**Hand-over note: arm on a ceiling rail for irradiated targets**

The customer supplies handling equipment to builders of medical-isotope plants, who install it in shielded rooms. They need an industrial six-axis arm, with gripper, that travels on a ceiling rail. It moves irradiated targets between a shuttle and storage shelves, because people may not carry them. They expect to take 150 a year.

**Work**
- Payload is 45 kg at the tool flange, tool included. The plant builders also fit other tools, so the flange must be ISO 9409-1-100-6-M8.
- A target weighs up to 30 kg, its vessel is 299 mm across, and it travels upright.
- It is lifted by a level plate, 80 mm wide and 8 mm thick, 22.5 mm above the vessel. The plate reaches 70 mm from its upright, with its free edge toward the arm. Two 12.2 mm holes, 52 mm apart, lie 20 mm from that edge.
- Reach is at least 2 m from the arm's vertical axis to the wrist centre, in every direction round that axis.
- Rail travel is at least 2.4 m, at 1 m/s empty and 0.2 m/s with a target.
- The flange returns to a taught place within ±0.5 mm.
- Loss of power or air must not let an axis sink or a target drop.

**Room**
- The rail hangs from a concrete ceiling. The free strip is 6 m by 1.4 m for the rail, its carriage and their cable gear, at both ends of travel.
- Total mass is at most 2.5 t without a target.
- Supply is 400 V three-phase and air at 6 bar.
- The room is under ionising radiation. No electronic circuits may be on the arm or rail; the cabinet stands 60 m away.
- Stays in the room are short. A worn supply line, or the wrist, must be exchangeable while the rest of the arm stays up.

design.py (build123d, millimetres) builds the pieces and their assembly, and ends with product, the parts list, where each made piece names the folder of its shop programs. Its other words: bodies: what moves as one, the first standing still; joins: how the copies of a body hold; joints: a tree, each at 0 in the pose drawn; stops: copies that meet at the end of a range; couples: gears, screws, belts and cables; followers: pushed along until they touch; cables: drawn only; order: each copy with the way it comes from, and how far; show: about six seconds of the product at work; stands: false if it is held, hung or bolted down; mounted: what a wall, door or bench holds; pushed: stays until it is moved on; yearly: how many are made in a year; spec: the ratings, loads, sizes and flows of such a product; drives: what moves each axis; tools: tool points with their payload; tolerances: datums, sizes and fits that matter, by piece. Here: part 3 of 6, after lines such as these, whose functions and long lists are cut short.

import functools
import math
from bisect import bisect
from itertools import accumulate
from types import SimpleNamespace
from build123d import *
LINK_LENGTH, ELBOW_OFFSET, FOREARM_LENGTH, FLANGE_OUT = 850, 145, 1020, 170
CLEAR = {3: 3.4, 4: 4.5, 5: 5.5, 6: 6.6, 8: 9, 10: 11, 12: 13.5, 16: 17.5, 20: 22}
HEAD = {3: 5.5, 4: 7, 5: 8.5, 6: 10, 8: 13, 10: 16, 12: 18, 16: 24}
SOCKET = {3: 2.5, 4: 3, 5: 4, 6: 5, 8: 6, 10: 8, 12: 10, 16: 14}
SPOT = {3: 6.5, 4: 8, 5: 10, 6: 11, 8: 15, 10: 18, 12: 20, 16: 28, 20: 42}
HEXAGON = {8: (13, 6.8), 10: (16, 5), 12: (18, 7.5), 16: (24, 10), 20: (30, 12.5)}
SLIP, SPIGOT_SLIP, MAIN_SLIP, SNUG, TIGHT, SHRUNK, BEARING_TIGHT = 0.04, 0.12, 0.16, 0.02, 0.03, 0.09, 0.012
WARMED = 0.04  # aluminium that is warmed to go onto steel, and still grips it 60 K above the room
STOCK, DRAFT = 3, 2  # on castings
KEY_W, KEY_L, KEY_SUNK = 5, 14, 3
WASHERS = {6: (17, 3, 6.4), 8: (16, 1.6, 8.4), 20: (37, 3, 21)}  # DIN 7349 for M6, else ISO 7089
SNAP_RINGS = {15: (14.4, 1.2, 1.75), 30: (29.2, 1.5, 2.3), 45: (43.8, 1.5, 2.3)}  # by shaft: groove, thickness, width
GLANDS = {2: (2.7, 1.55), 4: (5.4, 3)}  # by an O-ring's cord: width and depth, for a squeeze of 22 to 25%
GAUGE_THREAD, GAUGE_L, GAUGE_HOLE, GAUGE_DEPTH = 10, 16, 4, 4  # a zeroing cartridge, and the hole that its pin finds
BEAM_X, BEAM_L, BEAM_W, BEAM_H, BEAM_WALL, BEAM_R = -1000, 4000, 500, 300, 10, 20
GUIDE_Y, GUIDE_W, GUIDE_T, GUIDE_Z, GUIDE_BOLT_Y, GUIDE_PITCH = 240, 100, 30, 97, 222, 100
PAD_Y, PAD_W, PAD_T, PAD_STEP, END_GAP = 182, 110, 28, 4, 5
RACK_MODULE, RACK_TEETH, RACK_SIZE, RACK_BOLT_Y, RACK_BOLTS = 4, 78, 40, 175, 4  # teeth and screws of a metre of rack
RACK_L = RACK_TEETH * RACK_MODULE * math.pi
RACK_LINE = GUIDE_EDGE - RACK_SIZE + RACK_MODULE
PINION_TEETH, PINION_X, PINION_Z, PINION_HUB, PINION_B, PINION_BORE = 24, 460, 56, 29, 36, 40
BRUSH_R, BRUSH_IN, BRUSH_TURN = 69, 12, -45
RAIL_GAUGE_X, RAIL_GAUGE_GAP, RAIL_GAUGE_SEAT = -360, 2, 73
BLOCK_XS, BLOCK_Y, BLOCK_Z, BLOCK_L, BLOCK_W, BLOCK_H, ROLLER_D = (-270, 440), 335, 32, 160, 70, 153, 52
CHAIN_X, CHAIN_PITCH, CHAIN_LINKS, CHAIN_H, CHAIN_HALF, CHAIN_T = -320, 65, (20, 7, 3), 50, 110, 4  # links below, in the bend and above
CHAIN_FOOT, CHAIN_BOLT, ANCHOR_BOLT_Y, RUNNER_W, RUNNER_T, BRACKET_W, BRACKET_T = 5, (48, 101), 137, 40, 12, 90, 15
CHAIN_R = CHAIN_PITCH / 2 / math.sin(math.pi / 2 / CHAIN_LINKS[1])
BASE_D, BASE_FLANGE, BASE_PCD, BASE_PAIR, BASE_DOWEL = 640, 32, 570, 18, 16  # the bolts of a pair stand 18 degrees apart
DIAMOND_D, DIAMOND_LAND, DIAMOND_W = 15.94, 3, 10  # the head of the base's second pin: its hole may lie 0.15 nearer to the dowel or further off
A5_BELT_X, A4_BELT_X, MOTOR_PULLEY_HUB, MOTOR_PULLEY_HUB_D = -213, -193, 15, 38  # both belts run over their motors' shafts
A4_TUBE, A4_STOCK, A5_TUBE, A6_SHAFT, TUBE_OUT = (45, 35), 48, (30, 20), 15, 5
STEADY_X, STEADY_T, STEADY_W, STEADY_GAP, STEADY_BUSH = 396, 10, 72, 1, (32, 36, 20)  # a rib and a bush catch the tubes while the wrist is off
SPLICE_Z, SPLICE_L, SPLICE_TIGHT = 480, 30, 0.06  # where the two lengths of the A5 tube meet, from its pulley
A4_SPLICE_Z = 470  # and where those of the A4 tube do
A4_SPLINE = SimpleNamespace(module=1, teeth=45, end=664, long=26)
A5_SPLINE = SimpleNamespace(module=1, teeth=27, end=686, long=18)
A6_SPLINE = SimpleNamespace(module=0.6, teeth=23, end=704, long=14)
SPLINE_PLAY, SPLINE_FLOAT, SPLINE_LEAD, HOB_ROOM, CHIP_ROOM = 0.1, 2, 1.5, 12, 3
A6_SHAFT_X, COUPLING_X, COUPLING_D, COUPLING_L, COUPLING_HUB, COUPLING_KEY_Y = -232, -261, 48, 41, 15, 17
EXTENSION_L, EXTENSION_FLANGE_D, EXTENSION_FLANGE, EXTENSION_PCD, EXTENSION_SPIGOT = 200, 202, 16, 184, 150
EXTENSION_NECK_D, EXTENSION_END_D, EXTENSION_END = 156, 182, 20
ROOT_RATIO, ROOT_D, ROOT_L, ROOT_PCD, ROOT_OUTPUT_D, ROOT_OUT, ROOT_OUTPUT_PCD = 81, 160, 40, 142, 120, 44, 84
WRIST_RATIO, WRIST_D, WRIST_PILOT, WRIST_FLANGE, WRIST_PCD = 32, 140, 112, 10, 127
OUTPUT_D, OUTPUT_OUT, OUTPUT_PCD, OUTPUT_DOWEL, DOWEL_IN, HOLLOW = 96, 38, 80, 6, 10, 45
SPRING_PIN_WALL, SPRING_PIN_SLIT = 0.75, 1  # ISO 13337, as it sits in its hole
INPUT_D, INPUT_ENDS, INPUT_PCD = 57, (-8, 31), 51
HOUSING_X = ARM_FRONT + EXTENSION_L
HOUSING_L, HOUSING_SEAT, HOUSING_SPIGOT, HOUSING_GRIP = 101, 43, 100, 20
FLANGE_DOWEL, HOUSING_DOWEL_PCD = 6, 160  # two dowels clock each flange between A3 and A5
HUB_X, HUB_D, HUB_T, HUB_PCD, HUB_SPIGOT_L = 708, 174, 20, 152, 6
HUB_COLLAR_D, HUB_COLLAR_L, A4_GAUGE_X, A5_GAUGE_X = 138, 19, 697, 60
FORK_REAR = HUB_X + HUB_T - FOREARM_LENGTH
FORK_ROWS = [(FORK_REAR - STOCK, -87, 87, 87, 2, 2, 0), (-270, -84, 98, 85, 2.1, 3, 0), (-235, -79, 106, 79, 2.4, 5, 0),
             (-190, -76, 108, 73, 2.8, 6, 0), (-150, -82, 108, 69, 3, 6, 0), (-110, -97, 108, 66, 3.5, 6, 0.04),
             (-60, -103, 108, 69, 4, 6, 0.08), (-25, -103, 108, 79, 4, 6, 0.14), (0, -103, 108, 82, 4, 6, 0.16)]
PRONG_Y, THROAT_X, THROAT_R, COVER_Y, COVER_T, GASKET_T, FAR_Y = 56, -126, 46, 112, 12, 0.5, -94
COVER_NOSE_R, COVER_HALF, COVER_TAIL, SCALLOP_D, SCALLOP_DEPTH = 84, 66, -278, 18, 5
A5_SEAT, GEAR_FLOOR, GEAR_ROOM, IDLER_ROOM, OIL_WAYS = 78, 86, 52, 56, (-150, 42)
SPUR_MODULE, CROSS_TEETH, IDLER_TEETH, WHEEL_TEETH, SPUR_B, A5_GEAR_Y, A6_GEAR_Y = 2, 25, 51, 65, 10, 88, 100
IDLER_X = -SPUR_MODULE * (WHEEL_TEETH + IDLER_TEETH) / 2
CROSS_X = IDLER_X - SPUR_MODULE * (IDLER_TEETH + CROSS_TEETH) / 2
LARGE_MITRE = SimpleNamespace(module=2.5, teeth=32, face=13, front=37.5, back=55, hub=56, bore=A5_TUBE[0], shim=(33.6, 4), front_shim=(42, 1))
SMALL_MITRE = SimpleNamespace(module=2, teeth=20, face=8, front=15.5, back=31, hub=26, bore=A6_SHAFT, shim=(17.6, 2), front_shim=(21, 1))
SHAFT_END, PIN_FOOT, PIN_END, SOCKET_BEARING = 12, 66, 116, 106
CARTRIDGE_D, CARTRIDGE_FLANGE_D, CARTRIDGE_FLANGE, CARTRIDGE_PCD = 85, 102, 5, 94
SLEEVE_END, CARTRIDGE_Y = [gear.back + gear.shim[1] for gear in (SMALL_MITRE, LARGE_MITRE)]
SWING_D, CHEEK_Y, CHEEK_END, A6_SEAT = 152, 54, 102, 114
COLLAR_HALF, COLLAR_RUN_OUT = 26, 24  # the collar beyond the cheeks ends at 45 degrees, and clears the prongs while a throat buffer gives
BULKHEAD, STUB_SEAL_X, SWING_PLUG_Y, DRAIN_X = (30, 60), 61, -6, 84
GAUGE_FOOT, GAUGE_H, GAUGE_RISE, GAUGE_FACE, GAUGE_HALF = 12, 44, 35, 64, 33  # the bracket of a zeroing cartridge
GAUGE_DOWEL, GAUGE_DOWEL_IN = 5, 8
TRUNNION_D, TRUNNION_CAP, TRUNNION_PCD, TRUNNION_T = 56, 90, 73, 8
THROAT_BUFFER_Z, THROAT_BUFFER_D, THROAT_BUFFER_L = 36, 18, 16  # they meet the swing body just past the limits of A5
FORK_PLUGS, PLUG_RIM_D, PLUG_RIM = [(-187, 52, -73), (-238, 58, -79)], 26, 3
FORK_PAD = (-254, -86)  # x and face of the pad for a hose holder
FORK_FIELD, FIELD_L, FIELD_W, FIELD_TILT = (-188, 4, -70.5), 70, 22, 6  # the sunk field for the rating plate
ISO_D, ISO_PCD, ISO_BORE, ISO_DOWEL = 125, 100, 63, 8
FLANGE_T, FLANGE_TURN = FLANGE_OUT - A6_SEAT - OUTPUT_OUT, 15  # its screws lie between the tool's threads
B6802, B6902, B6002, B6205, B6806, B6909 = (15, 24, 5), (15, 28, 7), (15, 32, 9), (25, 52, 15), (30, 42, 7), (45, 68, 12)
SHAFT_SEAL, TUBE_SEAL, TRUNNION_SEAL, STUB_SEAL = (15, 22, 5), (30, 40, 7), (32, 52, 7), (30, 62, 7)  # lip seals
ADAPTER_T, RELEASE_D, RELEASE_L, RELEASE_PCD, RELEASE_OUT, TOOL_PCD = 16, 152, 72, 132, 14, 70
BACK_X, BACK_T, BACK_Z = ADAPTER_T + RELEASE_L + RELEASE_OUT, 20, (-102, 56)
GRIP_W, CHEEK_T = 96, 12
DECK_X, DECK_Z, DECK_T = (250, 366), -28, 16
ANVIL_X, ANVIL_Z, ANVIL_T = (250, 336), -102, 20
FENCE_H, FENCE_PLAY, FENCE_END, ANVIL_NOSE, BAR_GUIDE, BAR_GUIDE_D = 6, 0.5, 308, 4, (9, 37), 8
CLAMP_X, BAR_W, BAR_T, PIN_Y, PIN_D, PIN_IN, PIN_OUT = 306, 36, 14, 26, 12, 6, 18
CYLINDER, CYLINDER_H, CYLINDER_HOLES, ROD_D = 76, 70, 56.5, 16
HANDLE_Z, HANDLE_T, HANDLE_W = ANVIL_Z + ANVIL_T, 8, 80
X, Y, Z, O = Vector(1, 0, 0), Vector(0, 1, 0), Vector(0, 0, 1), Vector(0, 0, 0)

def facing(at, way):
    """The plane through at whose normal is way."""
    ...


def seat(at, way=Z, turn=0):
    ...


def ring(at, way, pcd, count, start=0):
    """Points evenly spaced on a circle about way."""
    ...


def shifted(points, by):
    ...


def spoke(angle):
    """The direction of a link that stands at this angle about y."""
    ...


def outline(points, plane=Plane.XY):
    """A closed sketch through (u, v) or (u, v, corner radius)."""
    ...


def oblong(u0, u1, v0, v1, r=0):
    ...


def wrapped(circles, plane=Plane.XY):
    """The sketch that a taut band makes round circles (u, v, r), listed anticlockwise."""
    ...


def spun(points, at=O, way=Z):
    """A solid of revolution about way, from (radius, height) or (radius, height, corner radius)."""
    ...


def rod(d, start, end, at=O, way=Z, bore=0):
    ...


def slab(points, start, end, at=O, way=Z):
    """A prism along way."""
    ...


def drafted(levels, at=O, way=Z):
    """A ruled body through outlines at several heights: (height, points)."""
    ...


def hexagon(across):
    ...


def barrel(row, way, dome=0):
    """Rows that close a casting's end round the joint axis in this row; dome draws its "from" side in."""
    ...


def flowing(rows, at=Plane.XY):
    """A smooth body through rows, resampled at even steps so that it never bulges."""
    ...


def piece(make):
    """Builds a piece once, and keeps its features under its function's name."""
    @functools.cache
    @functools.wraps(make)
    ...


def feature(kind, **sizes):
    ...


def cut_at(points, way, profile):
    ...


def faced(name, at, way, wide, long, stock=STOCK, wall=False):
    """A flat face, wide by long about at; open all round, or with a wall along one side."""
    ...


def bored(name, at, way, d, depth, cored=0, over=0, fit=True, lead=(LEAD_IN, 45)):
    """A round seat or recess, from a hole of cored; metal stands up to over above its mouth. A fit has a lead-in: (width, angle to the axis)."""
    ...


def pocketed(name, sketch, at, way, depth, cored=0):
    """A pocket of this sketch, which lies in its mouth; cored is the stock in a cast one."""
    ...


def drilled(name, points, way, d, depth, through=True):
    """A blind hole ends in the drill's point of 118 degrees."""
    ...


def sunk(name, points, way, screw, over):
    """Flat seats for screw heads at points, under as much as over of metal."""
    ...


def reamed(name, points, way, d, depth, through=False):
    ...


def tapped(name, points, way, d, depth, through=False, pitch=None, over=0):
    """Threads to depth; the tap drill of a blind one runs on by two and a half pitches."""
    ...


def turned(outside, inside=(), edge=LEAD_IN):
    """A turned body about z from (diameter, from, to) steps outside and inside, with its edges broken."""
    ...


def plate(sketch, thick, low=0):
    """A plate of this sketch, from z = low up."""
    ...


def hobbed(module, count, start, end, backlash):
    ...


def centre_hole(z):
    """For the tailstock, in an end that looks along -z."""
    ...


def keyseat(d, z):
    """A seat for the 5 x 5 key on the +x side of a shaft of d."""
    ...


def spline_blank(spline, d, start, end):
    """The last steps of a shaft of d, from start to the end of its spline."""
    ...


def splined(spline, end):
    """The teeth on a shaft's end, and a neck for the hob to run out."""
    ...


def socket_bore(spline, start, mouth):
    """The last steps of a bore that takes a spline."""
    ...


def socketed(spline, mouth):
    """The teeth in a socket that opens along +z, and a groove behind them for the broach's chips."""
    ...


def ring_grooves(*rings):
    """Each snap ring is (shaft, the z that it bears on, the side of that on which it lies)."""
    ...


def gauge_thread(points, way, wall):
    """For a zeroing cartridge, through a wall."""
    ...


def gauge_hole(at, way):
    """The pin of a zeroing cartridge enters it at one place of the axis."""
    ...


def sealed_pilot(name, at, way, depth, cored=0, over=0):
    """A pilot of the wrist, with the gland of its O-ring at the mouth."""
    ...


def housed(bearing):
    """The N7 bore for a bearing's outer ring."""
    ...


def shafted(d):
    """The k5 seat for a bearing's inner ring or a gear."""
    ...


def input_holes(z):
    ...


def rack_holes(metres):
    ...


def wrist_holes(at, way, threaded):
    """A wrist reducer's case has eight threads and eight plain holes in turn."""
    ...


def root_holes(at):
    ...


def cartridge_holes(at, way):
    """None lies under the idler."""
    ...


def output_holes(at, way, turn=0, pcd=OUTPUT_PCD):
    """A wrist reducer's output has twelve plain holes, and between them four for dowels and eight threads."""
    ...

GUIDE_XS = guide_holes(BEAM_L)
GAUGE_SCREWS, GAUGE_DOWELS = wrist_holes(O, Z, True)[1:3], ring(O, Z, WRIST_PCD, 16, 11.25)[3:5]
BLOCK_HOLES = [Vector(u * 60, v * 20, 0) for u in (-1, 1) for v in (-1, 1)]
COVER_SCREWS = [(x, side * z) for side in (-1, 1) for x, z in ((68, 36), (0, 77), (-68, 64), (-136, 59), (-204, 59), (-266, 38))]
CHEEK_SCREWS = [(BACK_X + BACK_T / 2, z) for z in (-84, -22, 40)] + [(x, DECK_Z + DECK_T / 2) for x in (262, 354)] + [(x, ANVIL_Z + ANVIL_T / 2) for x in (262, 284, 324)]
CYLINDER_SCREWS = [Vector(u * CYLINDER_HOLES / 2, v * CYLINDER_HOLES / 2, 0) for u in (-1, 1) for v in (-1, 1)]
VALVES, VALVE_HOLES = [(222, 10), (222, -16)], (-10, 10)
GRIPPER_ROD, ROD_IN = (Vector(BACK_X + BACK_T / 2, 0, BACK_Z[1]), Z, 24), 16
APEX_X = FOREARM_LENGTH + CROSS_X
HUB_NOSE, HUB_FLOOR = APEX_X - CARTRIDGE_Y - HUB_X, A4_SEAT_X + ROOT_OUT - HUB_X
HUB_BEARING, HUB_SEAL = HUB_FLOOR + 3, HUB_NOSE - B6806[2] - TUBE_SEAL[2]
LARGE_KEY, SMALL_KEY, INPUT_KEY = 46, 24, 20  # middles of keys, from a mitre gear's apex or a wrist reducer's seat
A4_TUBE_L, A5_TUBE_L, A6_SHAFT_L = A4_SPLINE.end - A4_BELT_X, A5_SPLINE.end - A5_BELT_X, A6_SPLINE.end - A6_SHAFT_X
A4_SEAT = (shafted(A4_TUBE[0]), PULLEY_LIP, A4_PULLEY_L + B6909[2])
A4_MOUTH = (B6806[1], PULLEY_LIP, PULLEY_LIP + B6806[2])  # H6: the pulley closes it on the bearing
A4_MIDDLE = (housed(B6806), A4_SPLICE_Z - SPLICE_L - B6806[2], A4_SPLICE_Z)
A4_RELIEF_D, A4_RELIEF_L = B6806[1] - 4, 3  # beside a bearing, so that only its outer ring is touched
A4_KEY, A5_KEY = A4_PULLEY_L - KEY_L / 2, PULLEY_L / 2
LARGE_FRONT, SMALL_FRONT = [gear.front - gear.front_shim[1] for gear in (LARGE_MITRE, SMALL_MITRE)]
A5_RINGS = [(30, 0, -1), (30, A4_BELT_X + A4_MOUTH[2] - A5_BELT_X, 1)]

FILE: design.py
A6_RING = (15, A5_BELT_X - TUBE_OUT - 0.2 - A6_SHAFT_X, -1)
LARGE_RING, SMALL_RING, STUB_RING = (30, LARGE_FRONT, -1), (15, SMALL_FRONT, -1), (45, A6_SEAT + INPUT_ENDS[1], 1)


@piece
def make_a4_tube():
    """Its spigot is pressed into the rear tube, and shuts in the middle bearing of the A5 tube."""
    start, bush = A4_SPLICE_Z - SPLICE_L + 0.1, A4_TUBE_L - STEADY_BUSH[2]
    relief = start + A4_RELIEF_L
    with BuildPart() as p:
        turned([(A4_MIDDLE[0] + SPLICE_TIGHT, start, A4_SPLICE_Z), *spline_blank(A4_SPLINE, A4_STOCK, A4_SPLICE_Z, A4_TUBE_L)],
               [(A4_RELIEF_D, start, relief), (A4_TUBE[1], relief, bush - 1), (STEADY_BUSH[1] - TIGHT, bush, A4_TUBE_L)])
        splined(A4_SPLINE, A4_TUBE_L)
    return p.part


@piece
def make_a4_rear_tube():
    """Holds both bearings of the A5 tube. The middle one keeps that tube, and the A6 shaft in it, from whirling."""
    rear, front = A4_MOUTH[2] + A4_RELIEF_L, A4_MIDDLE[1] - A4_RELIEF_L
    with BuildPart() as p:
        turned([A4_SEAT, (A4_STOCK, A4_SEAT[2], A4_SPLICE_Z)],
               [A4_MOUTH, (A4_RELIEF_D, A4_MOUTH[2], rear), (A4_TUBE[1], rear, front), (A4_RELIEF_D, front, A4_MIDDLE[1]), A4_MIDDLE])
        keyseat(A4_TUBE[0], A4_KEY)
    return p.part


@piece
def make_a5_tube():
    """Its rear end holds the middle bearing of the A6 shaft, which would else whirl at half of its 4470 rpm."""
    (d, bore), middle = A5_TUBE, SPLICE_Z + SPLICE_L + B6802[2]
    with BuildPart() as p:
        turned(spline_blank(A5_SPLINE, d, SPLICE_Z, A5_TUBE_L), [(housed(B6802), SPLICE_Z, middle), (bore, middle, A5_TUBE_L)])
        splined(A5_SPLINE, A5_TUBE_L)
    return p.part


@piece
def make_a5_rear_tube():
    """Its spigot shuts that bearing in; the press fit passes 150 Nm, and the motor gives 11."""
    (d, bore), rear, end = A5_TUBE, B6802[2] - TUBE_OUT, SPLICE_Z + SPLICE_L - 0.1
    with BuildPart() as p:
        turned([(d, -TUBE_OUT, SPLICE_Z), (housed(B6802) + SPLICE_TIGHT, SPLICE_Z, end)], [(housed(B6802), -TUBE_OUT, rear), (bore, rear, end)])
        ring_grooves(*A5_RINGS)
        keyseat(d, A5_KEY)
    return p.part


@piece
def make_a6_shaft():
    with BuildPart() as p:
        turned([(A6_SHAFT, 0, A6_SHAFT_L - SPLINE_LEAD), (A6_SHAFT - 2 * SPLINE_LEAD, A6_SHAFT_L)])
        ring_grooves(A6_RING)
        splined(A6_SPLINE, A6_SHAFT_L)
    return p.part


@functools.cache
def extension_casting():
    """The outer body and its core."""
    r, neck, end, wall = EXTENSION_FLANGE_D / 2, EXTENSION_NECK_D / 2, EXTENSION_END_D / 2, EXTENSION_L - EXTENSION_END - 2
    with BuildPart() as p:
        revolve(outline([(0, -5 - STOCK), (neck + 1, -5 - STOCK), (r, -STOCK), (r, EXTENSION_FLANGE + 2), (neck, EXTENSION_FLANGE + 4),
                         (neck, 34, 60), (end, 160, 300), (end, EXTENSION_L + STOCK), (0, EXTENSION_L + STOCK)], Plane.XZ), Axis.Z)
    mouth = HOUSING_SPIGOT / 2 - STOCK
    return p.part, [spun([(0, -60), (71.5, -60), (71.5, 40, 60), (end - 9, 160, 40), (end - 9, wall, 6), (mouth, wall), (mouth, EXTENSION_L + 50), (0, EXTENSION_L + 50)])]


@piece
def make_extension():
    outer, cores = extension_casting()
    wrist = wrist_holes(Z * EXTENSION_L, Z, False)
    with BuildPart() as p:
        add(outer)
        add(cores, mode=Mode.SUBTRACT)
        # turned: spigot, both sides of the flange, front face and pilot
        add([rod(240, -20, -5), rod(240, -5, 0, bore=EXTENSION_SPIGOT - SPIGOT_SLIP), rod(240, EXTENSION_FLANGE, EXTENSION_FLANGE + 8, bore=EXTENSION_NECK_D + 3),
             rod(240, EXTENSION_L, EXTENSION_L + 10), rod(HOUSING_SPIGOT, EXTENSION_L - 40, EXTENSION_L)], mode=Mode.SUBTRACT)
        drilled("flange screws", ring(O, Z, EXTENSION_PCD, 16, 11.25), -Z, CLEAR[8], EXTENSION_FLANGE)
        drilled("wrist screws", wrist, Z, CLEAR[8], EXTENSION_END + 2)
        sunk("wrist screws", shifted(wrist, Z * -EXTENSION_END), -Z, 8, 4)
        reamed("flange dowels", ring(O, Z, EXTENSION_PCD, 2), -Z, FLANGE_DOWEL + SLIP, DOWEL_IN + 0.5)
        reamed("wrist dowels", ring(Z * EXTENSION_L, Z, HOUSING_DOWEL_PCD, 2), Z, FLANGE_DOWEL + SNUG, DOWEL_IN + 0.5)
    return p.part


# ================================================================ wrist
A4_GAUGE = Vector(0, HUB_D / 2 + 2, A4_GAUGE_X - HOUSING_X)
A5_GAUGE = Vector(A5_GAUGE_X, -PRONG_Y - 2 - GAUGE_L, 0)


@piece
def make_wrist_housing():
    case = root_holes(Z * HOUSING_SEAT)
    with BuildPart() as p:
        turned([(HOUSING_SPIGOT - SPIGOT_SLIP, -6, 0), (EXTENSION_END_D + 2, 0, 36), (HUB_D + 4, 39, HOUSING_L)],
               [(88, -6, HOUSING_SEAT - 11), (WRIST_PILOT, HOUSING_SEAT - 11, HOUSING_SEAT), (ROOT_D + 2, HOUSING_SEAT, HOUSING_L)], 1)
        tapped("extension screws", wrist_holes(O, Z, False), -Z, 8, 19)
        reamed("extension dowels", ring(O, Z, HOUSING_DOWEL_PCD, 2), -Z, FLANGE_DOWEL, DOWEL_IN)
        drilled("case screws", shifted(case, Z * -HOUSING_GRIP), -Z, CLEAR[8], HOUSING_GRIP)
        sunk("case screws", shifted(case, Z * -HOUSING_GRIP), -Z, 8, HOUSING_SEAT - HOUSING_GRIP)
        gauge_thread([A4_GAUGE], Y, A4_GAUGE.Y - ROOT_D / 2 - 1)
        tapped("fitting", [Vector(0, EXTENSION_END_D / 2 + 1, 22)], Y, 6, 8)
    return p.part


@piece
def make_fork_hub():
    """Its two bearings hold the A5 socket both ways. The spigot leads it into the fork, and two dowels centre and clock it there."""
    fork, rear, front, output = ring(O, Z, HUB_PCD, 12, 15), HUB_BEARING + B6806[2], HUB_NOSE - B6806[2], output_holes(Z * HUB_FLOOR, Z, pcd=ROOT_OUTPUT_PCD)
    with BuildPart() as p:
        turned([(HUB_COLLAR_D, -HUB_COLLAR_L, 0), (HUB_D, 0, HUB_T), (WRIST_PILOT - SPIGOT_SLIP, HUB_T, HUB_T + HUB_SPIGOT_L), (58, HUB_T + HUB_SPIGOT_L, HUB_NOSE)],
               [(ROOT_OUTPUT_D, -HUB_COLLAR_L, HUB_FLOOR), (50, HUB_FLOOR, HUB_BEARING), (housed(B6806), HUB_BEARING, rear),
                (38, rear, HUB_SEAL), (TUBE_SEAL[1], HUB_SEAL, front), (housed(B6806), front, HUB_NOSE)])
        tapped("output screws", output.plain, -Z, 8, 18)
        reamed("output dowels", output.dowels, -Z, OUTPUT_DOWEL, DOWEL_IN)
        gauge_hole(Vector(0, HUB_COLLAR_D / 2, A4_GAUGE_X - HUB_X), Y)
        drilled("fork screws", fork, -Z, CLEAR[6], HUB_T)
        sunk("fork screws", shifted(fork, Z * 7), -Z, 6, 7)
        reamed("fork dowels", ring(Z * HUB_T, Z, HUB_PCD, 2), Z, FLANGE_DOWEL, DOWEL_IN)
    return p.part


def cover_edge(grow=0):
    nose, half = COVER_NOSE_R + grow, COVER_HALF + grow
    side = [(COVER_TAIL - grow, half, 48 + grow), (-78, half, 90), (-34, nose, 60), (nose, nose, nose - 1)]
    return [(x, -z, r) for x, z, r in side] + side[::-1]


def gear_room(y, grow=0):
    return wrapped([(CROSS_X, 0, GEAR_ROOM + grow), (0, 0, GEAR_ROOM + grow)], facing(Y * y, Y))


def throat_seat(side):
    slope = math.tan(math.radians(DRAFT))
    return Vector(THROAT_X - THROAT_BUFFER_Z * slope, 0, side * THROAT_BUFFER_Z), Vector(1, 0, side * slope).normalized()


@functools.cache
def fork_casting():
    """The outer body and its core."""
    slope = math.tan(math.radians(DRAFT))
    gap = lambda z, flare: (z, oblong(THROAT_X - abs(z) * slope - flare, 200, -PRONG_Y - abs(z) * slope, PRONG_Y + abs(z) * slope, THROAT_R))
    with BuildPart() as p:
        add(flowing(FORK_ROWS + barrel(FORK_ROWS[-1], 1, dome=36)))
        # the cover's flange runs down into the prong, and leaves a wall of 7 or more round the A5 reducer
        add(drafted([(y, cover_edge(grow)) for y, grow in ((PRONG_Y + 4, -9), (COVER_Y - 14, 0.5), (COVER_Y + STOCK, 0.5))], O, Y))
        add(slab(oblong(-140, 120, -90, 90), STOCK - FAR_Y, 120, O, -Y), mode=Mode.SUBTRACT)
        add(drafted([gap(-100, 44), gap(-52, 0), gap(0, 0), gap(52, 0), gap(100, 44)]), mode=Mode.SUBTRACT)
        for side in (-1, 1):  # flat lands beside the buffers
            land = lambda z, x, half: (side * z, oblong(x, THROAT_X + 20, -half, half, 3))
            add(drafted([land(48, THROAT_X - 1, 16), land(78, THROAT_X - 32, 18)]), mode=Mode.SUBTRACT)
        add([spun([(0, -16), (PLUG_RIM_D / 2 + 2, -16), (PLUG_RIM_D / 2, PLUG_RIM, 1.5), (0, PLUG_RIM)], at, -Z) for at in FORK_PLUGS])
        cut_at([Vector(at) for at in FORK_PLUGS], -Z, [(0, 0), (8.5, 0), (10, 12), (0, 12)])
        add(drafted([(z, oblong(FORK_PAD[0] - 16 + e, FORK_PAD[0] + 16 - e, FORK_PAD[1] + e, -60, 3)) for z, e in ((-24, 1), (0, 0), (24, 1))]))
        add(drafted([(h, oblong(-FIELD_L / 2 - e, FIELD_L / 2 + e, -FIELD_W / 2 - e, FIELD_W / 2 + e, 2)) for h, e in ((0, 0), (6, 1.5))], FORK_FIELD, spoke(90 - FIELD_TILT)), mode=Mode.SUBTRACT)
    with BuildPart() as core:
        add(spun([(0, FORK_REAR - 50), (50, FORK_REAR - 50), (50, THROAT_X - 20, 6), (0, THROAT_X - 20)], O, X))
        add(slab(oblong(-10, 61, -49, 49, 18), FORK_REAR + 24, THROAT_X - 18, O, X))
        add(rod(CARTRIDGE_D - 2 * STOCK, 0, COVER_Y, X * CROSS_X, Y))
        extrude(gear_room(GEAR_FLOOR + STOCK, -STOCK), 70, dir=Y)
        add(rod(WRIST_D - 2 * STOCK, A5_SEAT - WRIST_FLANGE + STOCK, GEAR_FLOOR + STOCK + 70, O, Y))
    return p.part, [core.part]


@piece
def make_fork():
    outer, cores = fork_casting()
    cover, shelf, rear = Y * COVER_Y, Y * (A5_SEAT - WRIST_FLANGE), X * FORK_REAR
    with BuildPart() as p:
        add(outer)
        add(cores, mode=Mode.SUBTRACT)
        faced("cover face", cover - X * 98, Y, 390, 190)
        pocketed("gear room", gear_room(COVER_Y), cover, Y, COVER_Y - GEAR_FLOOR, cored=STOCK)
        bored("room for the A5 reducer", cover, Y, WRIST_D + 1, COVER_Y - shelf.Y, cored=WRIST_D - 2 * STOCK, fit=False)
        sealed_pilot("A5 reducer pilot", shelf, Y, shelf.Y - PRONG_Y + 1, over=STOCK)
        tapped("A5 case screws", wrist_holes(shelf, Y, False), Y, 6, shelf.Y - PRONG_Y + 1, through=True)
        bored("room for the idlers", cover + X * IDLER_X, Y, 2 * IDLER_ROOM, COVER_Y - GEAR_FLOOR, cored=2 * GEAR_ROOM - 2, fit=False)
        cross = Vector(CROSS_X, GEAR_FLOOR - CARTRIDGE_FLANGE, 0)
        bored("cartridge flange", cross + Y * CARTRIDGE_FLANGE, Y, CARTRIDGE_FLANGE_D + 1, CARTRIDGE_FLANGE, cored=CARTRIDGE_D - 2 * STOCK, fit=False)
        bored("cartridge seat", cross, Y, CARTRIDGE_D, 40, cored=CARTRIDGE_D - 2 * STOCK)
        tapped("cartridge screws", cartridge_holes(cross, Y), Y, 4, 12.5)
        reamed("idler pin", [Vector(IDLER_X, GEAR_FLOOR, 0)], Y, B6902[0] - TIGHT, GEAR_FLOOR - PIN_FOOT)
        drilled("oil ways between the gear rooms", [Vector(OIL_WAYS[0], GEAR_FLOOR, side * OIL_WAYS[1]) for side in (-1, 1)], Y, 10, 38)
        tapped("cover screws", [Vector(x, COVER_Y, z) for x, z in COVER_SCREWS], Y, 5, 11)
        faced("trunnion face", Vector(-10, FAR_Y, 0), -Y, 250, 170)
        bored("trunnion seat", Y * FAR_Y, -Y, TRUNNION_D, -FAR_Y - PRONG_Y + 1)
        tapped("trunnion screws", ring(Y * FAR_Y, Y, TRUNNION_PCD, 6), -Y, 6, 14)
        sunk("zeroing cartridge", [A5_GAUGE], -Y, GAUGE_THREAD, A5_GAUGE.Y - FAR_Y)
        gauge_thread([A5_GAUGE], -Y, GAUGE_L + 2)
        faced("rear face", rear, -X, HUB_D + 12, HUB_D + 12)
        sealed_pilot("hub pilot", rear, -X, HUB_SPIGOT_L + 2, cored=100)
        tapped("hub screws", ring(rear, X, HUB_PCD, 12, 15), -X, 6, 14)
        reamed("hub dowels", ring(rear, X, HUB_PCD, 2), -X, FLANGE_DOWEL + SNUG, DOWEL_IN + 0.5)
        plugs = [Vector(at) for at in FORK_PLUGS]
        tapped("oil plugs", plugs, -Z, 12, 12, pitch=1.5)
        drilled("oil ways", plugs, -Z, 10.5, 56, through=False)
        for side in (-1, 1):
            at, way = throat_seat(side)
            tapped("buffer", [at], way, 5, 9)
    return p.part


@piece
def make_gear_cover():
    """z = 0 is the gasket's face."""
    screws = [Vector(x, z, COVER_T) for x, z in COVER_SCREWS]
    with BuildPart() as p:
        plate(outline(cover_edge()), COVER_T)
        chamfer(p.faces().sort_by(Axis.Z)[-1].edges(), 4)
        feature("bevel", way=Z, size=4)
        for at in screws:
            bored("scallop", at, Z, SCALLOP_D, SCALLOP_DEPTH, fit=False)
        drilled("screws", screws, Z, CLEAR[5], COVER_T)
        bored("idler pin", X * IDLER_X, -Z, A6_SHAFT + 0.1, 5)
    return p.part


@piece
def make_cover_gasket():
    with BuildPart() as p:
        with BuildSketch() as sheet:
            add(outline(cover_edge()))
            add(wrapped([(CROSS_X, 0, GEAR_ROOM), (0, 0, GEAR_ROOM)]), mode=Mode.SUBTRACT)
            Circle(WRIST_D / 2 + 0.5, mode=Mode.SUBTRACT)
            with Locations(X * IDLER_X):
                Circle(IDLER_ROOM, mode=Mode.SUBTRACT)
        plate(sheet.sketch, GASKET_T)
        drilled("screws", [Vector(x, z, GASKET_T) for x, z in COVER_SCREWS], Z, CLEAR[5], GASKET_T)
    return p.part


@functools.cache
def swing_casting():
    """The outer body and its core."""
    r, slope = SWING_D / 2, math.tan(math.radians(DRAFT))
    with BuildPart() as p:
        add(spun([(0, -r), (r, -r, r - 4), (r, 50, 200), (r - 3, A6_SEAT + STOCK), (0, A6_SEAT + STOCK)], O, X))
        for side in (-1, 1):
            cheek = lambda z: oblong(-100, CHEEK_END - STOCK - 2 + abs(z) * slope, *sorted((side * (CHEEK_Y + STOCK + 3 - abs(z) * slope), side * 100)), 4)
            add(drafted([(z, cheek(z)) for z in (-90, 0, 90)]), mode=Mode.SUBTRACT)
    with BuildPart() as core:
        rear, front = BULKHEAD[0], STUB_SEAL_X + STUB_SEAL[2] + STOCK
        add(spun([(0, -25), (25, -25, 12), (25, rear - 2), (19, rear), (19, front), (37, front, 3), (37, front + 7, 6), (44, front + 14, 6), (44, A6_SEAT + 50), (0, A6_SEAT + 50)], O, X))
        add(slab([(-56, -56, 54), (rear, -56, 14), (rear, 56, 14), (-56, 56, 54)], -26, 17, O, Y))
        add(slab(oblong(front + 3, A6_SEAT - 20, -56, 56, 9), -26, 17, O, Y))
        add(rod(46, -95, 95, O, Y))
    return p.part, [core.part]


SWING_FACE = A5_SEAT - OUTPUT_OUT
# The oil room's drain, a drain that tells whether the dry room before the stub's seal is dry, and the oil room's vent
*SWING_PLUGS, SWING_VENT = [(Vector(x, SWING_PLUG_Y, 0) + way * (SWING_D / 2 - under), way) for x, way, under in ((0, -X, 1.5), (DRAIN_X, Z, 3), (0, Z, 1.5))]
SWING_SEAT = B6205[1] - WARMED


@piece
def make_swing_body():
    outer, cores = swing_casting()
    front = X * A6_SEAT
    side = [(CHEEK_END, COLLAR_HALF, 11), (CHEEK_END + COLLAR_RUN_OUT, COLLAR_HALF + COLLAR_RUN_OUT, 11), (CHEEK_END + COLLAR_RUN_OUT, 90, 11), (-90, 90, 11)]
    with BuildPart() as p:
        add(outer)
        add(cores, mode=Mode.SUBTRACT)
        for way in (Y, -Y):
            pocketed("cheek", outline(side + [(x, -z, r) for x, z, r in side[::-1]], facing(way * (CHEEK_Y + 23), way)), way * (CHEEK_Y + 23), way, 23)
        bored("room for the A5 reducer", Y * (SWING_FACE + 3), Y, 134, 0, cored=46, over=CHEEK_Y - SWING_FACE - 3, fit=False)
        bored("A5 output pilot", Y * (SWING_FACE + 3), Y, OUTPUT_D, 3, cored=46)
        output = output_holes(Y * SWING_FACE, Y)
        tapped("A5 output screws", output.plain, Y, 6, 13.5)
        reamed("A5 output dowels", output.dowels, Y, OUTPUT_DOWEL, DOWEL_IN)
        bored("seat of bearing and seal", Y * -CHEEK_Y, -Y, SWING_SEAT, B6205[2] + TRUNNION_SEAL[2], cored=46)
        gauge_hole(Vector(A5_GAUGE_X, -CHEEK_Y, 0), -Y)
        for at, way in (*SWING_PLUGS, SWING_VENT):
            tapped("oil plug", [at], way, 12, 12, pitch=1.5, over=2)
            drilled("oil way", [at], way, 10.5, 24)
        faced("front face", front, X, SWING_D + 10, SWING_D + 10)
        sealed_pilot("A6 reducer pilot", front, X, 7, cored=88)
        mouth = X * (STUB_SEAL_X + STUB_SEAL[2])
        bored("face of the bulkhead", mouth, X, STUB_SEAL[1] + 6, 0, cored=38, over=2 * STOCK, fit=False)
        bored("seat of the stub's seal", mouth, X, STUB_SEAL[1], STUB_SEAL[2], cored=38)
        bored("seat of the stub's bearing", X * STUB_SEAL_X, X, SWING_SEAT, STUB_SEAL_X - BULKHEAD[1] + B6205[2] + 0.2, cored=38)
        bored("way for the mitre gear", X * (BULKHEAD[1] - B6205[2]), X, 44, BULKHEAD[1] - B6205[2] - BULKHEAD[0] + 2, cored=38, fit=False)
        tapped("A6 case screws", wrist_holes(front, X, False), X, 6, 12)
        reamed("dowels of the gauge bracket", [(seat(front, X, 90) * Pos(at)).position for at in GAUGE_DOWELS], X, GAUGE_DOWEL, GAUGE_DOWEL_IN)
    return p.part


TRUNNION_REACH = -FAR_Y - CHEEK_Y


@piece
def make_trunnion():
    """z = 0 bears on the thin prong."""
    shoulder = TRUNNION_REACH + TRUNNION_SEAL[2]
    with BuildPart() as p:
        turned([(TRUNNION_CAP, -TRUNNION_T, 0), (TRUNNION_D - SLIP, 0, TRUNNION_REACH - 3), (TRUNNION_SEAL[0], TRUNNION_REACH - 3, shoulder), (B6205[0], shoulder, shoulder + B6205[2])], edge=1)
        holes = ring(Z * -TRUNNION_T, Z, TRUNNION_PCD, 6)
        drilled("screws", holes, -Z, CLEAR[6], TRUNNION_T)
    return p.part


@piece
def make_tool_flange():
    """z = 0 is the ISO 9409-1-100-6-M8 face."""
    output = output_holes(O, Z, FLANGE_TURN)
    with BuildPart() as p:
        turned([(ISO_D, -FLANGE_T - 3, 0)], [(OUTPUT_D, -FLANGE_T - 3, -FLANGE_T), (0, -FLANGE_T, -7), (ISO_BORE, -7, 0)])
        tapped("tool screws", ring(O, Z, ISO_PCD, 6), Z, 8, 14)
        reamed("tool dowel", ring(O, Z, ISO_PCD, 1, 90), Z, ISO_DOWEL, 8)
        drilled("output screws", output.threads, Z, CLEAR[6], FLANGE_T)
        sunk("output screws", shifted(output.threads, Z * -7), Z, 6, 7)
        reamed("output dowels", shifted(output.dowels, Z * -FLANGE_T), -Z, OUTPUT_DOWEL, DOWEL_IN)
        gauge_hole(Vector(-ISO_D / 2, 0, A6_SEAT + WRIST_FLANGE + GAUGE_RISE - FLANGE_OUT), -X)
    return p.part


# In the gears of the wrist, z is the distance from the apex of the mitre gears.
CROSS_D, IDLER_D, WHEEL_D = [SPUR_MODULE * (count + 2) for count in (CROSS_TEETH, IDLER_TEETH, WHEEL_TEETH)]
SLEEVE_TOP, SLEEVE_NOSE = A5_GEAR_Y + SPUR_B, 44
END_SEAT, TOP_SEAT = [(housed(B6802), z, z + B6802[2]) for z in (SLEEVE_END, SLEEVE_TOP - B6802[2])]
PIVOT_SEAT, SOCKET_SEAT = (housed(B6002), SLEEVE_END, SLEEVE_END + B6002[2]), (housed(B6802), SOCKET_BEARING, SOCKET_BEARING + B6802[2])
A5_JOURNAL, A6_JOURNAL = (A5_TUBE[0], SLEEVE_END, APEX_X - HUB_X - HUB_BEARING), (A6_SHAFT, SHAFT_END, SOCKET_SEAT[2])
A5_MOUTH, A6_MOUTH = [APEX_X - spline.end + spline.long - SPLINE_FLOAT for spline in (A5_SPLINE, A6_SPLINE)]


@piece
def make_a5_socket():
    """The wrist's own end of the A5 tube. Its journal is ground to h5, and a lip seal runs on it."""
    seal, collar = END_SEAT[2] + SHAFT_SEAL[2], A5_JOURNAL[2]
    with BuildPart() as p:
        turned([A5_JOURNAL, (33.5, collar, collar + 2), (37, collar + 2, A5_MOUTH)],
               [END_SEAT, (SHAFT_SEAL[1], END_SEAT[2], seal), (A5_TUBE[1], seal, SOCKET_BEARING), SOCKET_SEAT, *socket_bore(A5_SPLINE, SOCKET_SEAT[2], A5_MOUTH)])
        socketed(A5_SPLINE, A5_MOUTH)
        ring_grooves(LARGE_RING)
        keyseat(A5_TUBE[0], LARGE_KEY)
    return p.part


@piece
def make_a6_socket():
    """The wrist's own end of the A6 shaft, which runs in the A5 socket."""
    collar, floor = A6_JOURNAL[2], A6_MOUTH - A6_SPLINE.long - CHIP_ROOM - 1
    with BuildPart() as p:
        turned([A6_JOURNAL, (17.6, collar, collar + 2), (22, collar + 2, A6_MOUTH)], [(0, SHAFT_END, floor), *socket_bore(A6_SPLINE, floor, A6_MOUTH)])
        socketed(A6_SPLINE, A6_MOUTH)
        ring_grooves(SMALL_RING)
        centre_hole(SHAFT_END)
        keyseat(A6_SHAFT, SMALL_KEY)
    return p.part


def spur_teeth(count, start):
    # A gear shop hones the hardened flanks to ISO 1328 grade 6, for which the hob leaves stock
    hobbed(SPUR_MODULE, count, start, start + SPUR_B, 0.12)


@piece
def make_cross_sleeve():
    with BuildPart() as p:
        turned([(shafted(A5_TUBE[0]), SLEEVE_END, GEAR_FLOOR), (33.5, GEAR_FLOOR, A5_GEAR_Y), (CROSS_D, A5_GEAR_Y, SLEEVE_TOP)], [END_SEAT, (A5_TUBE[1], END_SEAT[2], TOP_SEAT[1]), TOP_SEAT])
        ring_grooves(LARGE_RING)
        keyseat(A5_TUBE[0], LARGE_KEY)
        spur_teeth(CROSS_TEETH, A5_GEAR_Y)
    return p.part


@piece
def make_input_sleeve():
    relief = PIVOT_SEAT[2] + 2
    with BuildPart() as p:
        turned([(40, SLEEVE_END, SLEEVE_NOSE), (HOLLOW - SNUG, SLEEVE_NOSE, GEAR_FLOOR), (INPUT_D, GEAR_FLOOR, A5_GEAR_Y), (WHEEL_D, A5_GEAR_Y, SLEEVE_TOP)],
               [PIVOT_SEAT, (B6002[1] - 4, PIVOT_SEAT[2], relief), (A5_TUBE[1], relief, TOP_SEAT[1]), TOP_SEAT])
        drilled("input screws", input_holes(SLEEVE_TOP), Z, CLEAR[3], SLEEVE_TOP - GEAR_FLOOR)
        sunk("input screws", input_holes(SLEEVE_TOP - 3.5), Z, 3, 3.5)
        keyseat(HOLLOW, A5_SEAT - INPUT_KEY)
        spur_teeth(WHEEL_TEETH, A5_GEAR_Y)
    return p.part


def geared_shaft(count):
    """Its journal, ground to h5, slides through bearings that are tight in their sleeve."""
    turned([(A6_SHAFT, SHAFT_END, SLEEVE_TOP), (17.6, SLEEVE_TOP, A6_GEAR_Y), (SPUR_MODULE * (count + 2), A6_GEAR_Y, A6_GEAR_Y + SPUR_B)])
    ring_grooves(SMALL_RING)
    centre_hole(SHAFT_END)
    keyseat(A6_SHAFT, SMALL_KEY)
    spur_teeth(count, A6_GEAR_Y)


@piece
def make_pinion_shaft():
    with BuildPart() as p:
        geared_shaft(CROSS_TEETH)
    return p.part


@piece
def make_gear_shaft():
    with BuildPart() as p:
        geared_shaft(WHEEL_TEETH)
        drilled("ways for the input screws", input_holes(A6_GEAR_Y + SPUR_B), Z, 8, SPUR_B)
    return p.part


@piece
def make_idler():
    with BuildPart() as p:
        turned([(IDLER_D, 0, SPUR_B)], [(housed(B6902), 0, B6902[2]), (24, B6902[2], SPUR_B)])
        spur_teeth(IDLER_TEETH, 0)
    return p.part


IDLER_PIN_D, IDLER_COLLAR = B6902[0], (A5_GEAR_Y + B6902[2], A6_GEAR_Y + SPUR_B - B6902[2])


@piece
def make_idler_pin():
    """Ground to h5: the bearings slide on, and shims keep them at the collar."""
    a, b = IDLER_COLLAR
    with BuildPart() as p:
        turned([(IDLER_PIN_D, PIN_FOOT, a), (18.5, a, b), (IDLER_PIN_D, b, PIN_END)])
    return p.part

@piece
def make_cartridge():
    """Slides out with its gears, for their shims. A bored seat, H7/g6, centres it, and its screwed flange holds it square against their thrust."""
    wide, flange = B6806[2], GEAR_FLOOR - CARTRIDGE_FLANGE
    with BuildPart() as p:
        turned([(CARTRIDGE_D - SLIP, CARTRIDGE_Y, flange), (CARTRIDGE_FLANGE_D, flange, GEAR_FLOOR)],
               [(housed(B6806), CARTRIDGE_Y, CARTRIDGE_Y + wide), (38, CARTRIDGE_Y + wide, GEAR_FLOOR - wide), (housed(B6806), GEAR_FLOOR - wide, GEAR_FLOOR)])
        drilled("screws", cartridge_holes(Z * GEAR_FLOOR, Z), Z, CLEAR[4], CARTRIDGE_FLANGE)
    return p.part


def shim(gear):
    """Lies behind a mitre gear; its thickness is picked to set the backlash, and that of the shim before the gear to take up the end float."""
    d, thick = gear.shim
    with BuildPart() as p:
        turned([(d, 0, thick)], [(gear.bore + 0.2, 0, thick)], 0)
    return p.part


@piece
def make_large_shim():
    return shim(LARGE_MITRE)


@piece
def make_small_shim():
    return shim(SMALL_MITRE)


STUB_COLLAR = A6_SEAT + INPUT_ENDS[0]
STUB_SEATS = [(shafted(A6_SHAFT), SHAFT_END, SLEEVE_END), (shafted(B6205[0]), SLEEVE_END, BULKHEAD[1]), (STUB_SEAL[0], BULKHEAD[1], STUB_COLLAR - 5), (HOLLOW - SNUG, STUB_COLLAR, A6_SEAT + OUTPUT_OUT - 1)]


@piece
def make_a6_stub():
    """Its collar is narrower than its lip seal, so a tube drives the seal home before the reducer slides on."""
    with BuildPart() as p:
        turned([*STUB_SEATS[:3], (51, STUB_COLLAR - 5, STUB_COLLAR), STUB_SEATS[3]])
        ring_grooves(SMALL_RING, STUB_RING)
        centre_hole(SHAFT_END)
        keyseat(A6_SHAFT, SMALL_KEY)
        keyseat(HOLLOW, A6_SEAT + INPUT_KEY)
    return p.part


# ================================================================ gripper
@piece
def make_adapter():
    """z = 0 lies on the ISO 9409-1-100-6-M8 flange."""
    holes = ring(Z * ADAPTER_T, Z, ISO_PCD, 6)
    with BuildPart() as p:
        turned([(ISO_BORE - SLIP, -5, 0), (RELEASE_D, 0, ADAPTER_T)], [(40, -5, ADAPTER_T - 4), (60, ADAPTER_T - 4, ADAPTER_T)])
        drilled("flange screws", holes, Z, CLEAR[8], ADAPTER_T)
        sunk("flange screws", shifted(holes, Z * -8), Z, 8, 8)
        reamed("dowel", ring(Z * ADAPTER_T, Z, ISO_PCD, 1, 90), Z, ISO_DOWEL, ADAPTER_T, through=True)
        tapped("release screws", ring(Z * ADAPTER_T, Z, RELEASE_PCD, 6, 30), Z, 6, ADAPTER_T, through=True)
    return p.part


def edge_threads(name, points):
    """Threads for the cheeks in both edges of a plate that lies across the gripper."""
    for way in (Y, -Y):
        tapped(name, shifted(points, way * (GRIP_W / 2)), way, 6, 15)


@piece
def make_back_plate():
    """x is the gripper's height; z = 0 bears on the collision release."""
    with BuildPart() as p:
        plate(outline(oblong(*BACK_Z, -GRIP_W / 2, GRIP_W / 2)), BACK_T)
        drilled("release screws", ring(Z * BACK_T, Z, TOOL_PCD, 6, 30), Z, CLEAR[8], BACK_T)
        bored("release pilot", O, -Z, 40, 4)
        edge_threads("cheek screws", [Vector(z, 0, BACK_T / 2) for _, z in CHEEK_SCREWS[:3]])
        tapped("clamp rod", [Vector(BACK_Z[1], 0, BACK_T / 2)], X, 10, ROD_IN + 2)
    return p.part


def cheek(out):
    """x and y are the gripper's length and height; the screws' heads are sunk in the side that looks along out."""
    mouth, middle = ANVIL_X[0] - 6, [Vector(x, z, CHEEK_T / 2) for x, z in CHEEK_SCREWS]
    plate(outline([(BACK_X, BACK_Z[0]), (ANVIL_X[1], BACK_Z[0], 4), (ANVIL_X[1] + 16, HANDLE_Z - 2, 3), (ANVIL_X[1] + 16, HANDLE_Z + 10, 3), (mouth, HANDLE_Z + 10, 9),
                   (mouth, DECK_Z - 2, 9), (DECK_X[1], DECK_Z - 2, 3), (DECK_X[1], 26, 6), (190, 26, 20), (150, BACK_Z[1], 10), (BACK_X, BACK_Z[1])]), CHEEK_T)
    pocketed("window", outline(oblong(138, 200, -84, -10, 14), Plane.XY.offset(CHEEK_T)), Z * CHEEK_T, Z, CHEEK_T)
    drilled("screws", middle, out, CLEAR[6], CHEEK_T / 2)
    sunk("screws", middle, out, 6, CHEEK_T / 2)
    tapped("fittings", [Vector(DECK_X[1], z, CHEEK_T / 2) for z in (-8, 6)], X, 4, 8)


@piece
def make_cheek():
    with BuildPart() as p:
        cheek(-Z)
        tapped("valve screws", [Vector(x + u, z, CHEEK_T) for x, z in VALVES for u in VALVE_HOLES], Z, 4, CHEEK_T, through=True)
    return p.part


@piece
def make_far_cheek():
    with BuildPart() as p:
        cheek(Z)
    return p.part


@piece
def make_deck():
    with BuildPart() as p:
        plate(outline(oblong(*DECK_X, -GRIP_W / 2, GRIP_W / 2)), DECK_T)
        drilled("way for the rod", [Vector(CLAMP_X, 0, DECK_T)], Z, ROD_D + 4, DECK_T)
        tapped("cylinder screws", shifted(CYLINDER_SCREWS, Vector(CLAMP_X, 0, DECK_T)), Z, 6, DECK_T, through=True)
        reamed("guide pin", [Vector(CLAMP_X + BAR_GUIDE[0], BAR_GUIDE[1], DECK_T)], Z, BAR_GUIDE_D, DECK_T, through=True)
        edge_threads("cheek screws", [Vector(x, 0, DECK_T / 2) for x, _ in CHEEK_SCREWS[3:5]])
    return p.part


@piece
def make_anvil():
    """Two flared fences and a bevelled nose lead the target's handle under the pins."""
    top, half, nose = Z * (ANVIL_T + FENCE_H), HANDLE_W / 2 + FENCE_PLAY, ANVIL_X[1]
    side = [(ANVIL_X[0] - 14, half, 11), (FENCE_END, half, 20), (nose, half + (nose - FENCE_END) / 2, 11), (nose + 16, half + (nose - FENCE_END) / 2, 11)]
    with BuildPart() as p:
        plate(outline(oblong(*ANVIL_X, -GRIP_W / 2, GRIP_W / 2)), top.Z)
        pocketed("way for the handle", outline([(x, -y, r) for x, y, r in side] + side[::-1], facing(top, Z)), top, Z, FENCE_H)
        feature("nose", way=Z, ends=[Vector(nose, y, ANVIL_T) for y in (-GRIP_W / 2, GRIP_W / 2)], out=X, size=ANVIL_NOSE)
        add(slab([(nose - ANVIL_NOSE, ANVIL_T), (nose, ANVIL_T - ANVIL_NOSE), (nose, ANVIL_T)], -GRIP_W, GRIP_W, O, -Y), mode=Mode.SUBTRACT)
        drilled("ways for the pins", [Vector(CLAMP_X, side * PIN_Y, ANVIL_T) for side in (-1, 1)], Z, PIN_D + 1, ANVIL_T)
        edge_threads("cheek screws", [Vector(x, 0, ANVIL_T / 2) for x, _ in CHEEK_SCREWS[5:]])
    return p.part


@piece
def make_clamp_bar():
    with BuildPart() as p:
        plate(outline(oblong(-BAR_W / 2, BAR_W / 2, -GRIP_W / 2 + 4, GRIP_W / 2 - 4, 5)), BAR_T)
        for side in (-1, 1):
            bored("socket of a pin", Y * (side * PIN_Y), -Z, PIN_D, PIN_IN)
        drilled("pin screws", [Vector(0, side * PIN_Y, BAR_T) for side in (-1, 1)], Z, CLEAR[6], BAR_T - PIN_IN)
        reamed("way for the guide pin", [Vector(*BAR_GUIDE, 0)], -Z, BAR_GUIDE_D + 0.1, BAR_T, through=True)
        drilled("rod screw", [O], -Z, CLEAR[8], BAR_T)
        sunk("rod screw", [Z * 9], -Z, 8, 9)
    return p.part


@piece
def make_clamp_pin():
    with BuildPart() as p:
        turned([(PIN_D - SLIP, -PIN_OUT, PIN_IN)], edge=1.5)
        tapped("screw", [Z * PIN_IN], Z, 6, 14)
    return p.part


# ================================================================ bought parts
def holes_in(points, way, d, depth):
    cut_at(points, way, oblong(0, d / 2, -depth, 0))


@functools.cache
def make_cap_screw(d, length):
    with BuildPart() as p:
        add(spun([(0, -length), (d / 2 - 0.5, -length), (d / 2, 0.5 - length), (d / 2, 0), (HEAD[d] / 2, 0), (HEAD[d] / 2, 0.9 * d), (HEAD[d] / 2 - 0.1 * d, d), (0, d)]))
        add(slab(hexagon(SOCKET[d]), 0.45 * d, d), mode=Mode.SUBTRACT)
    return p.part


@functools.cache
def make_hex_bolt(d, length):
    with BuildPart() as p:
        add(slab(hexagon(HEXAGON[d][0]), 0, HEXAGON[d][1]))
        add(spun([(0, -length), (d / 2 - 0.6, -length), (d / 2, 0.6 - length), (d / 2, 0), (0, 0)]))
    return p.part


@functools.cache
def make_set_screw(d, length):
    with BuildPart() as p:
        add(spun([(0, -length), (0.35 * d, -length), (d / 2, 0.15 * d - length), (d / 2, 0), (0, 0)]))
        add(slab(hexagon(d / 2), -0.6 * d, 0), mode=Mode.SUBTRACT)
    return p.part


@functools.cache
def make_nut(d, high=None):
    with BuildPart() as p:
        add(slab(hexagon(HEXAGON[d][0]), 0, high or HEXAGON[d][1]))
        holes_in([O], -Z, d, d)
    return p.part


def make_locking_nut():
    with BuildPart() as p:
        add([slab(hexagon(HEXAGON[8][0]), 0, HEXAGON[8][1]), spun([(0, 6), (6.1, 6), (6.1, 8.3), (5.2, 9.2), (0, 9.2)])])
        holes_in([O], -Z, 8, 10)
    return p.part


def make_washer(d):
    outside, thick, bore = WASHERS[d]
    return make_round(outside, 0, thick, bore)


@functools.cache
def make_snap_ring(d):
    root, thick, wide = SNAP_RINGS[d]
    with BuildPart() as p:
        add(rod(root + 2 * wide, 0, thick, bore=root))
        add(slab(oblong(-d, 0, -1.5, 1.5), 0, thick), mode=Mode.SUBTRACT)
    return p.part


@functools.cache
def make_round(d, start, end, bore=0):
    """Washers, threaded rods and other plain rounds."""
    with BuildPart() as p:
        add(rod(d, start, end, bore=bore))
    return p.part


def make_lip_seal(size):
    bore, d, wide = size
    return make_round(d, 0, wide, bore)


@functools.cache
def make_dowel(d, length):
    with BuildPart() as p:
        add(spun([(0, 0), (0.4 * d, 0), (d / 2, 0.1 * d), (d / 2, length - 0.1 * d), (0.4 * d, length), (0, length)]))
    return p.part


@functools.cache
def make_spring_pin(d, length):
    """Grips without play, and gives where the hole in a bought reducer lies a tenth off the link's. The four in an output shear at 1400 Nm."""
    r, bore = d / 2, d / 2 - SPRING_PIN_WALL
    with BuildPart() as p:
        add(spun([(bore, 0), (r - 0.4, 0), (r, 1), (r, length - 1), (r - 0.4, length), (bore, length)]))
        add(slab(oblong(0, d, -SPRING_PIN_SLIT / 2, SPRING_PIN_SLIT / 2), 0, length), mode=Mode.SUBTRACT)
    return p.part


def make_diamond_pin():
    """Its round shank stands on z = 0; under that, its head bears on two lands that look along y."""
    r, land = DIAMOND_D / 2, DIAMOND_LAND / 2
    rise = math.sqrt(r * r - land * land)
    side = [(land, -BASE_DOWEL), (land, -rise), (DIAMOND_W / 2, 0), (land, rise), (land, BASE_DOWEL)]
    with BuildPart() as p:
        add(spun([(0, -20), (r - 1.5, -20), (r, -17), (r, 0), (0, 0)]))
        add(slab(side + [(-x, -y) for x, y in side], -20, 0), mode=Mode.INTERSECT)
        add(rod(BASE_DOWEL + SNUG, 0, 20))
        chamfer(p.faces().sort_by(Axis.Z)[-1].edges(), 1.5)
    return p.part


@functools.cache
def make_key():
    with BuildPart() as p:
        extrude(wrapped([(0, (KEY_W - KEY_L) / 2, KEY_W / 2), (0, (KEY_L - KEY_W) / 2, KEY_W / 2)], facing(O, X)), KEY_W, dir=X)
    return p.part


@functools.cache
def make_bearing_ring(size, outer):
    """The inner ring carries the row of balls, which runs in the outer ring's race."""
    bore, d, wide = size
    pitch, deep = (bore + d) / 2, (d - bore) / 2
    with BuildPart() as p:
        add(rod(d, 0, wide, bore=pitch + 0.3 * deep) if outer else rod(pitch - 0.3 * deep, 0, wide, bore=bore))
        with Locations(Z * (wide / 2)):
            Torus(pitch / 2, 0.3 * deep + 0.03 * outer, mode=Mode.SUBTRACT if outer else Mode.ADD)
    return p.part


def make_screw_plug(d, length):
    with BuildPart() as p:
        add(rod(d, -length, 0))
        add(slab(hexagon(d / 2), -length / 2, 0), mode=Mode.SUBTRACT)
    return p.part


def make_vent_plug():
    """A sprung ball under the hole in its socket lets air out."""
    with BuildPart() as p:
        add(make_screw_plug(12, 10))
        holes_in([O], Z, 2, 7)
        holes_in([Z * -10], -Z, 2, 2)
    return p.part


def make_zeroing_cartridge():
    """With its cap on. A gauge in the cap's place pushes out a sprung pin, which finds the hole in the other link."""
    with BuildPart() as p:
        add([rod(GAUGE_THREAD, -GAUGE_L, 0), slab(hexagon(12), 0, 4), spun([(0, 4), (5.5, 4), (5.5, 9, 1), (0, 9)])])
    return p.part


def make_grease_brush():
    with BuildPart() as p:
        add([rod(8, RACK_MODULE * (PINION_TEETH / 2 + 1) + 0.2 - BRUSH_R, -BRUSH_IN), rod(10, -BRUSH_IN, 0), slab(hexagon(13), 0, 5)])
        add(spun([(0, 5), (2.5, 5), (2.5, 8), (3.3, 9.5), (2, 13), (0, 13)]))
    return p.part


@functools.cache
def make_o_ring(size):
    bore, cord = size
    with BuildPart() as p:
        Torus((bore + cord) / 2, cord / 2)
    return p.part


def face_gland(size, z):
    """The groove for an O-ring in a bought part's face, which looks along +z."""
    (bore, cord), (wide, deep) = size, GLANDS[size[1]]
    add(rod(bore + 2 * wide, z - deep, z, bore=bore), mode=Mode.SUBTRACT)


@functools.cache
def make_buffer(d, length, stud, stud_length):
    with BuildPart() as p:
        add(spun([(0, -stud_length), (stud / 2, -stud_length), (stud / 2, 0), (d / 2, 0), (d / 2, length, d / 12), (0, length)]))
    return p.part


def make_pressure_valve():
    with BuildPart() as p:
        add(spun([(0, -12), (6, -12), (6, 0), (25, 0), (25, 8, 2), (17, 8), (17, 5), (0, 5)]))
        add(slab(hexagon(14), 5, 14))
    return p.part


def make_breather():
    """z = 0 is where its taper thread stops."""
    with BuildPart() as p:
        add([rod(12, -10, 3), slab(hexagon(17), 3, 10), spun([(0, 10), (7.5, 10), (7.5, 22), (5.5, 24), (5.5, 32), (8, 32), (8, 46, 3), (0, 46)])])
        holes_in([Z * -10], -Z, 5, 40)
    return p.part


def make_guide():
    with BuildPart() as p:
        Box(BEAM_L - 2 * END_GAP, GUIDE_W, GUIDE_T, align=(Align.CENTER, Align.CENTER, Align.MIN))
        holes_in([Vector(BEAM_X - RAIL_GAUGE_X, -GUIDE_W / 2, RAIL_GAUGE_SEAT + GAUGE_RISE - GUIDE_Z)], -Y, GAUGE_HOLE, GAUGE_DEPTH)
        holes_in([Vector(x, GUIDE_BOLT_Y - GUIDE_Y, 0) for x in GUIDE_XS], -Z, CLEAR[12], GUIDE_T)
    return p.part


def make_roller_block():
    """Three track rollers grip the guide's edge, which lies toward -y; eccentric studs set their play."""
    edge, low = GUIDE_Y + GUIDE_W / 2 - BLOCK_Y, GUIDE_Z - BLOCK_Z
    with BuildPart() as p:
        add(slab(oblong(-BLOCK_L / 2, BLOCK_L / 2, -BLOCK_W / 2, BLOCK_W / 2, 8), 0, BLOCK_H))
        for z in (low - ROLLER_D / 2 - 0.03, low + GUIDE_T + ROLLER_D / 2 + 0.03):
            add([rod(ROLLER_D, edge - 28, edge - 2, Z * z, Y), rod(24, edge - 2, -BLOCK_W / 2, Z * z, Y)])
        add(rod(ROLLER_D, low + 3, low + GUIDE_T - 3, Y * (edge + ROLLER_D / 2 + 0.03)))
        holes_in(BLOCK_HOLES, -Z, 12, 28)
    return p.part


def make_rack(metres):
    """The pitch line lies on x, the teeth toward -y, a gap's middle at each end."""
    pitch, lean, back = RACK_MODULE * math.pi, math.tan(math.radians(20)), RACK_SIZE - RACK_MODULE
    tip, root, end = pitch / 4 - RACK_MODULE * lean, pitch / 4 + 1.25 * RACK_MODULE * lean, metres * RACK_L / 2 - 0.05
    edge = [(x + u, v) for k in range(metres * RACK_TEETH) for x in [(k + 0.5) * pitch - metres * RACK_L / 2]
            for u, v in ((-root, 1.25 * RACK_MODULE), (-tip, -RACK_MODULE), (tip, -RACK_MODULE), (root, 1.25 * RACK_MODULE))]
    holes = [Vector(x, RACK_BOLT_Y - RACK_LINE, 0) for x in rack_holes(metres)]
    with BuildPart() as p:
        add(slab([(-end, 1.25 * RACK_MODULE), *edge, (end, 1.25 * RACK_MODULE), (end, back), (-end, back)], 0, RACK_SIZE))
        holes_in(holes, -Z, CLEAR[10], RACK_SIZE)
        holes_in(holes, -Z, SPOT[10], 11)
    return p.part


def make_drag_chain():
    """Two bands of steel links, with a pair of stays on every fourth and feet at the moving end, about the middle of its bend."""
    below, bend, above = CHAIN_LINKS
    turns = [math.pi * k / bend for k in range(bend)]
    pins = ([((below - k) * CHAIN_PITCH, -CHAIN_R) for k in range(below)] + [(-CHAIN_R * math.sin(t), -CHAIN_R * math.cos(t)) for t in turns]
            + [(k * CHAIN_PITCH, CHAIN_R) for k in range(above + 1)])
    r, parts = CHAIN_H / 2, []
    for k, (a, b) in enumerate(zip(pins, pins[1:])):
        place = Pos(a[0], 0, a[1]) * Rot(0, -math.degrees(math.atan2(b[1] - a[1], b[0] - a[0])), 0)
        inner = CHAIN_HALF + CHAIN_T * (k % 2)
        parts += [place * Solid.extrude(wrapped([(0, 0, r), (CHAIN_PITCH, 0, r)], facing(way * inner, way)).face(), way * CHAIN_T) for way in (Y, -Y)]
        if k % 4 == 2:
            parts += [place * slab(oblong(26, CHAIN_PITCH - 26, z - 3, z + 3), -CHAIN_HALF, CHAIN_HALF, O, Y) for z in (3 - r, r - 3)]
    sole = Vector(pins[0][0], 0, -CHAIN_R - r)
    parts += [slab(oblong(-20, CHAIN_BOLT[0] + 14, *sorted((side * (CHAIN_BOLT[1] - 9), side * (CHAIN_HALF + 2 * CHAIN_T)))), 0, CHAIN_FOOT, sole) for side in (-1, 1)]
    with BuildPart() as p:
        add(parts)
        holes_in([sole + Vector(CHAIN_BOLT[0], side * CHAIN_BOLT[1], 0) for side in (-1, 1)], -Z, CLEAR[8], CHAIN_FOOT)
    return p.part
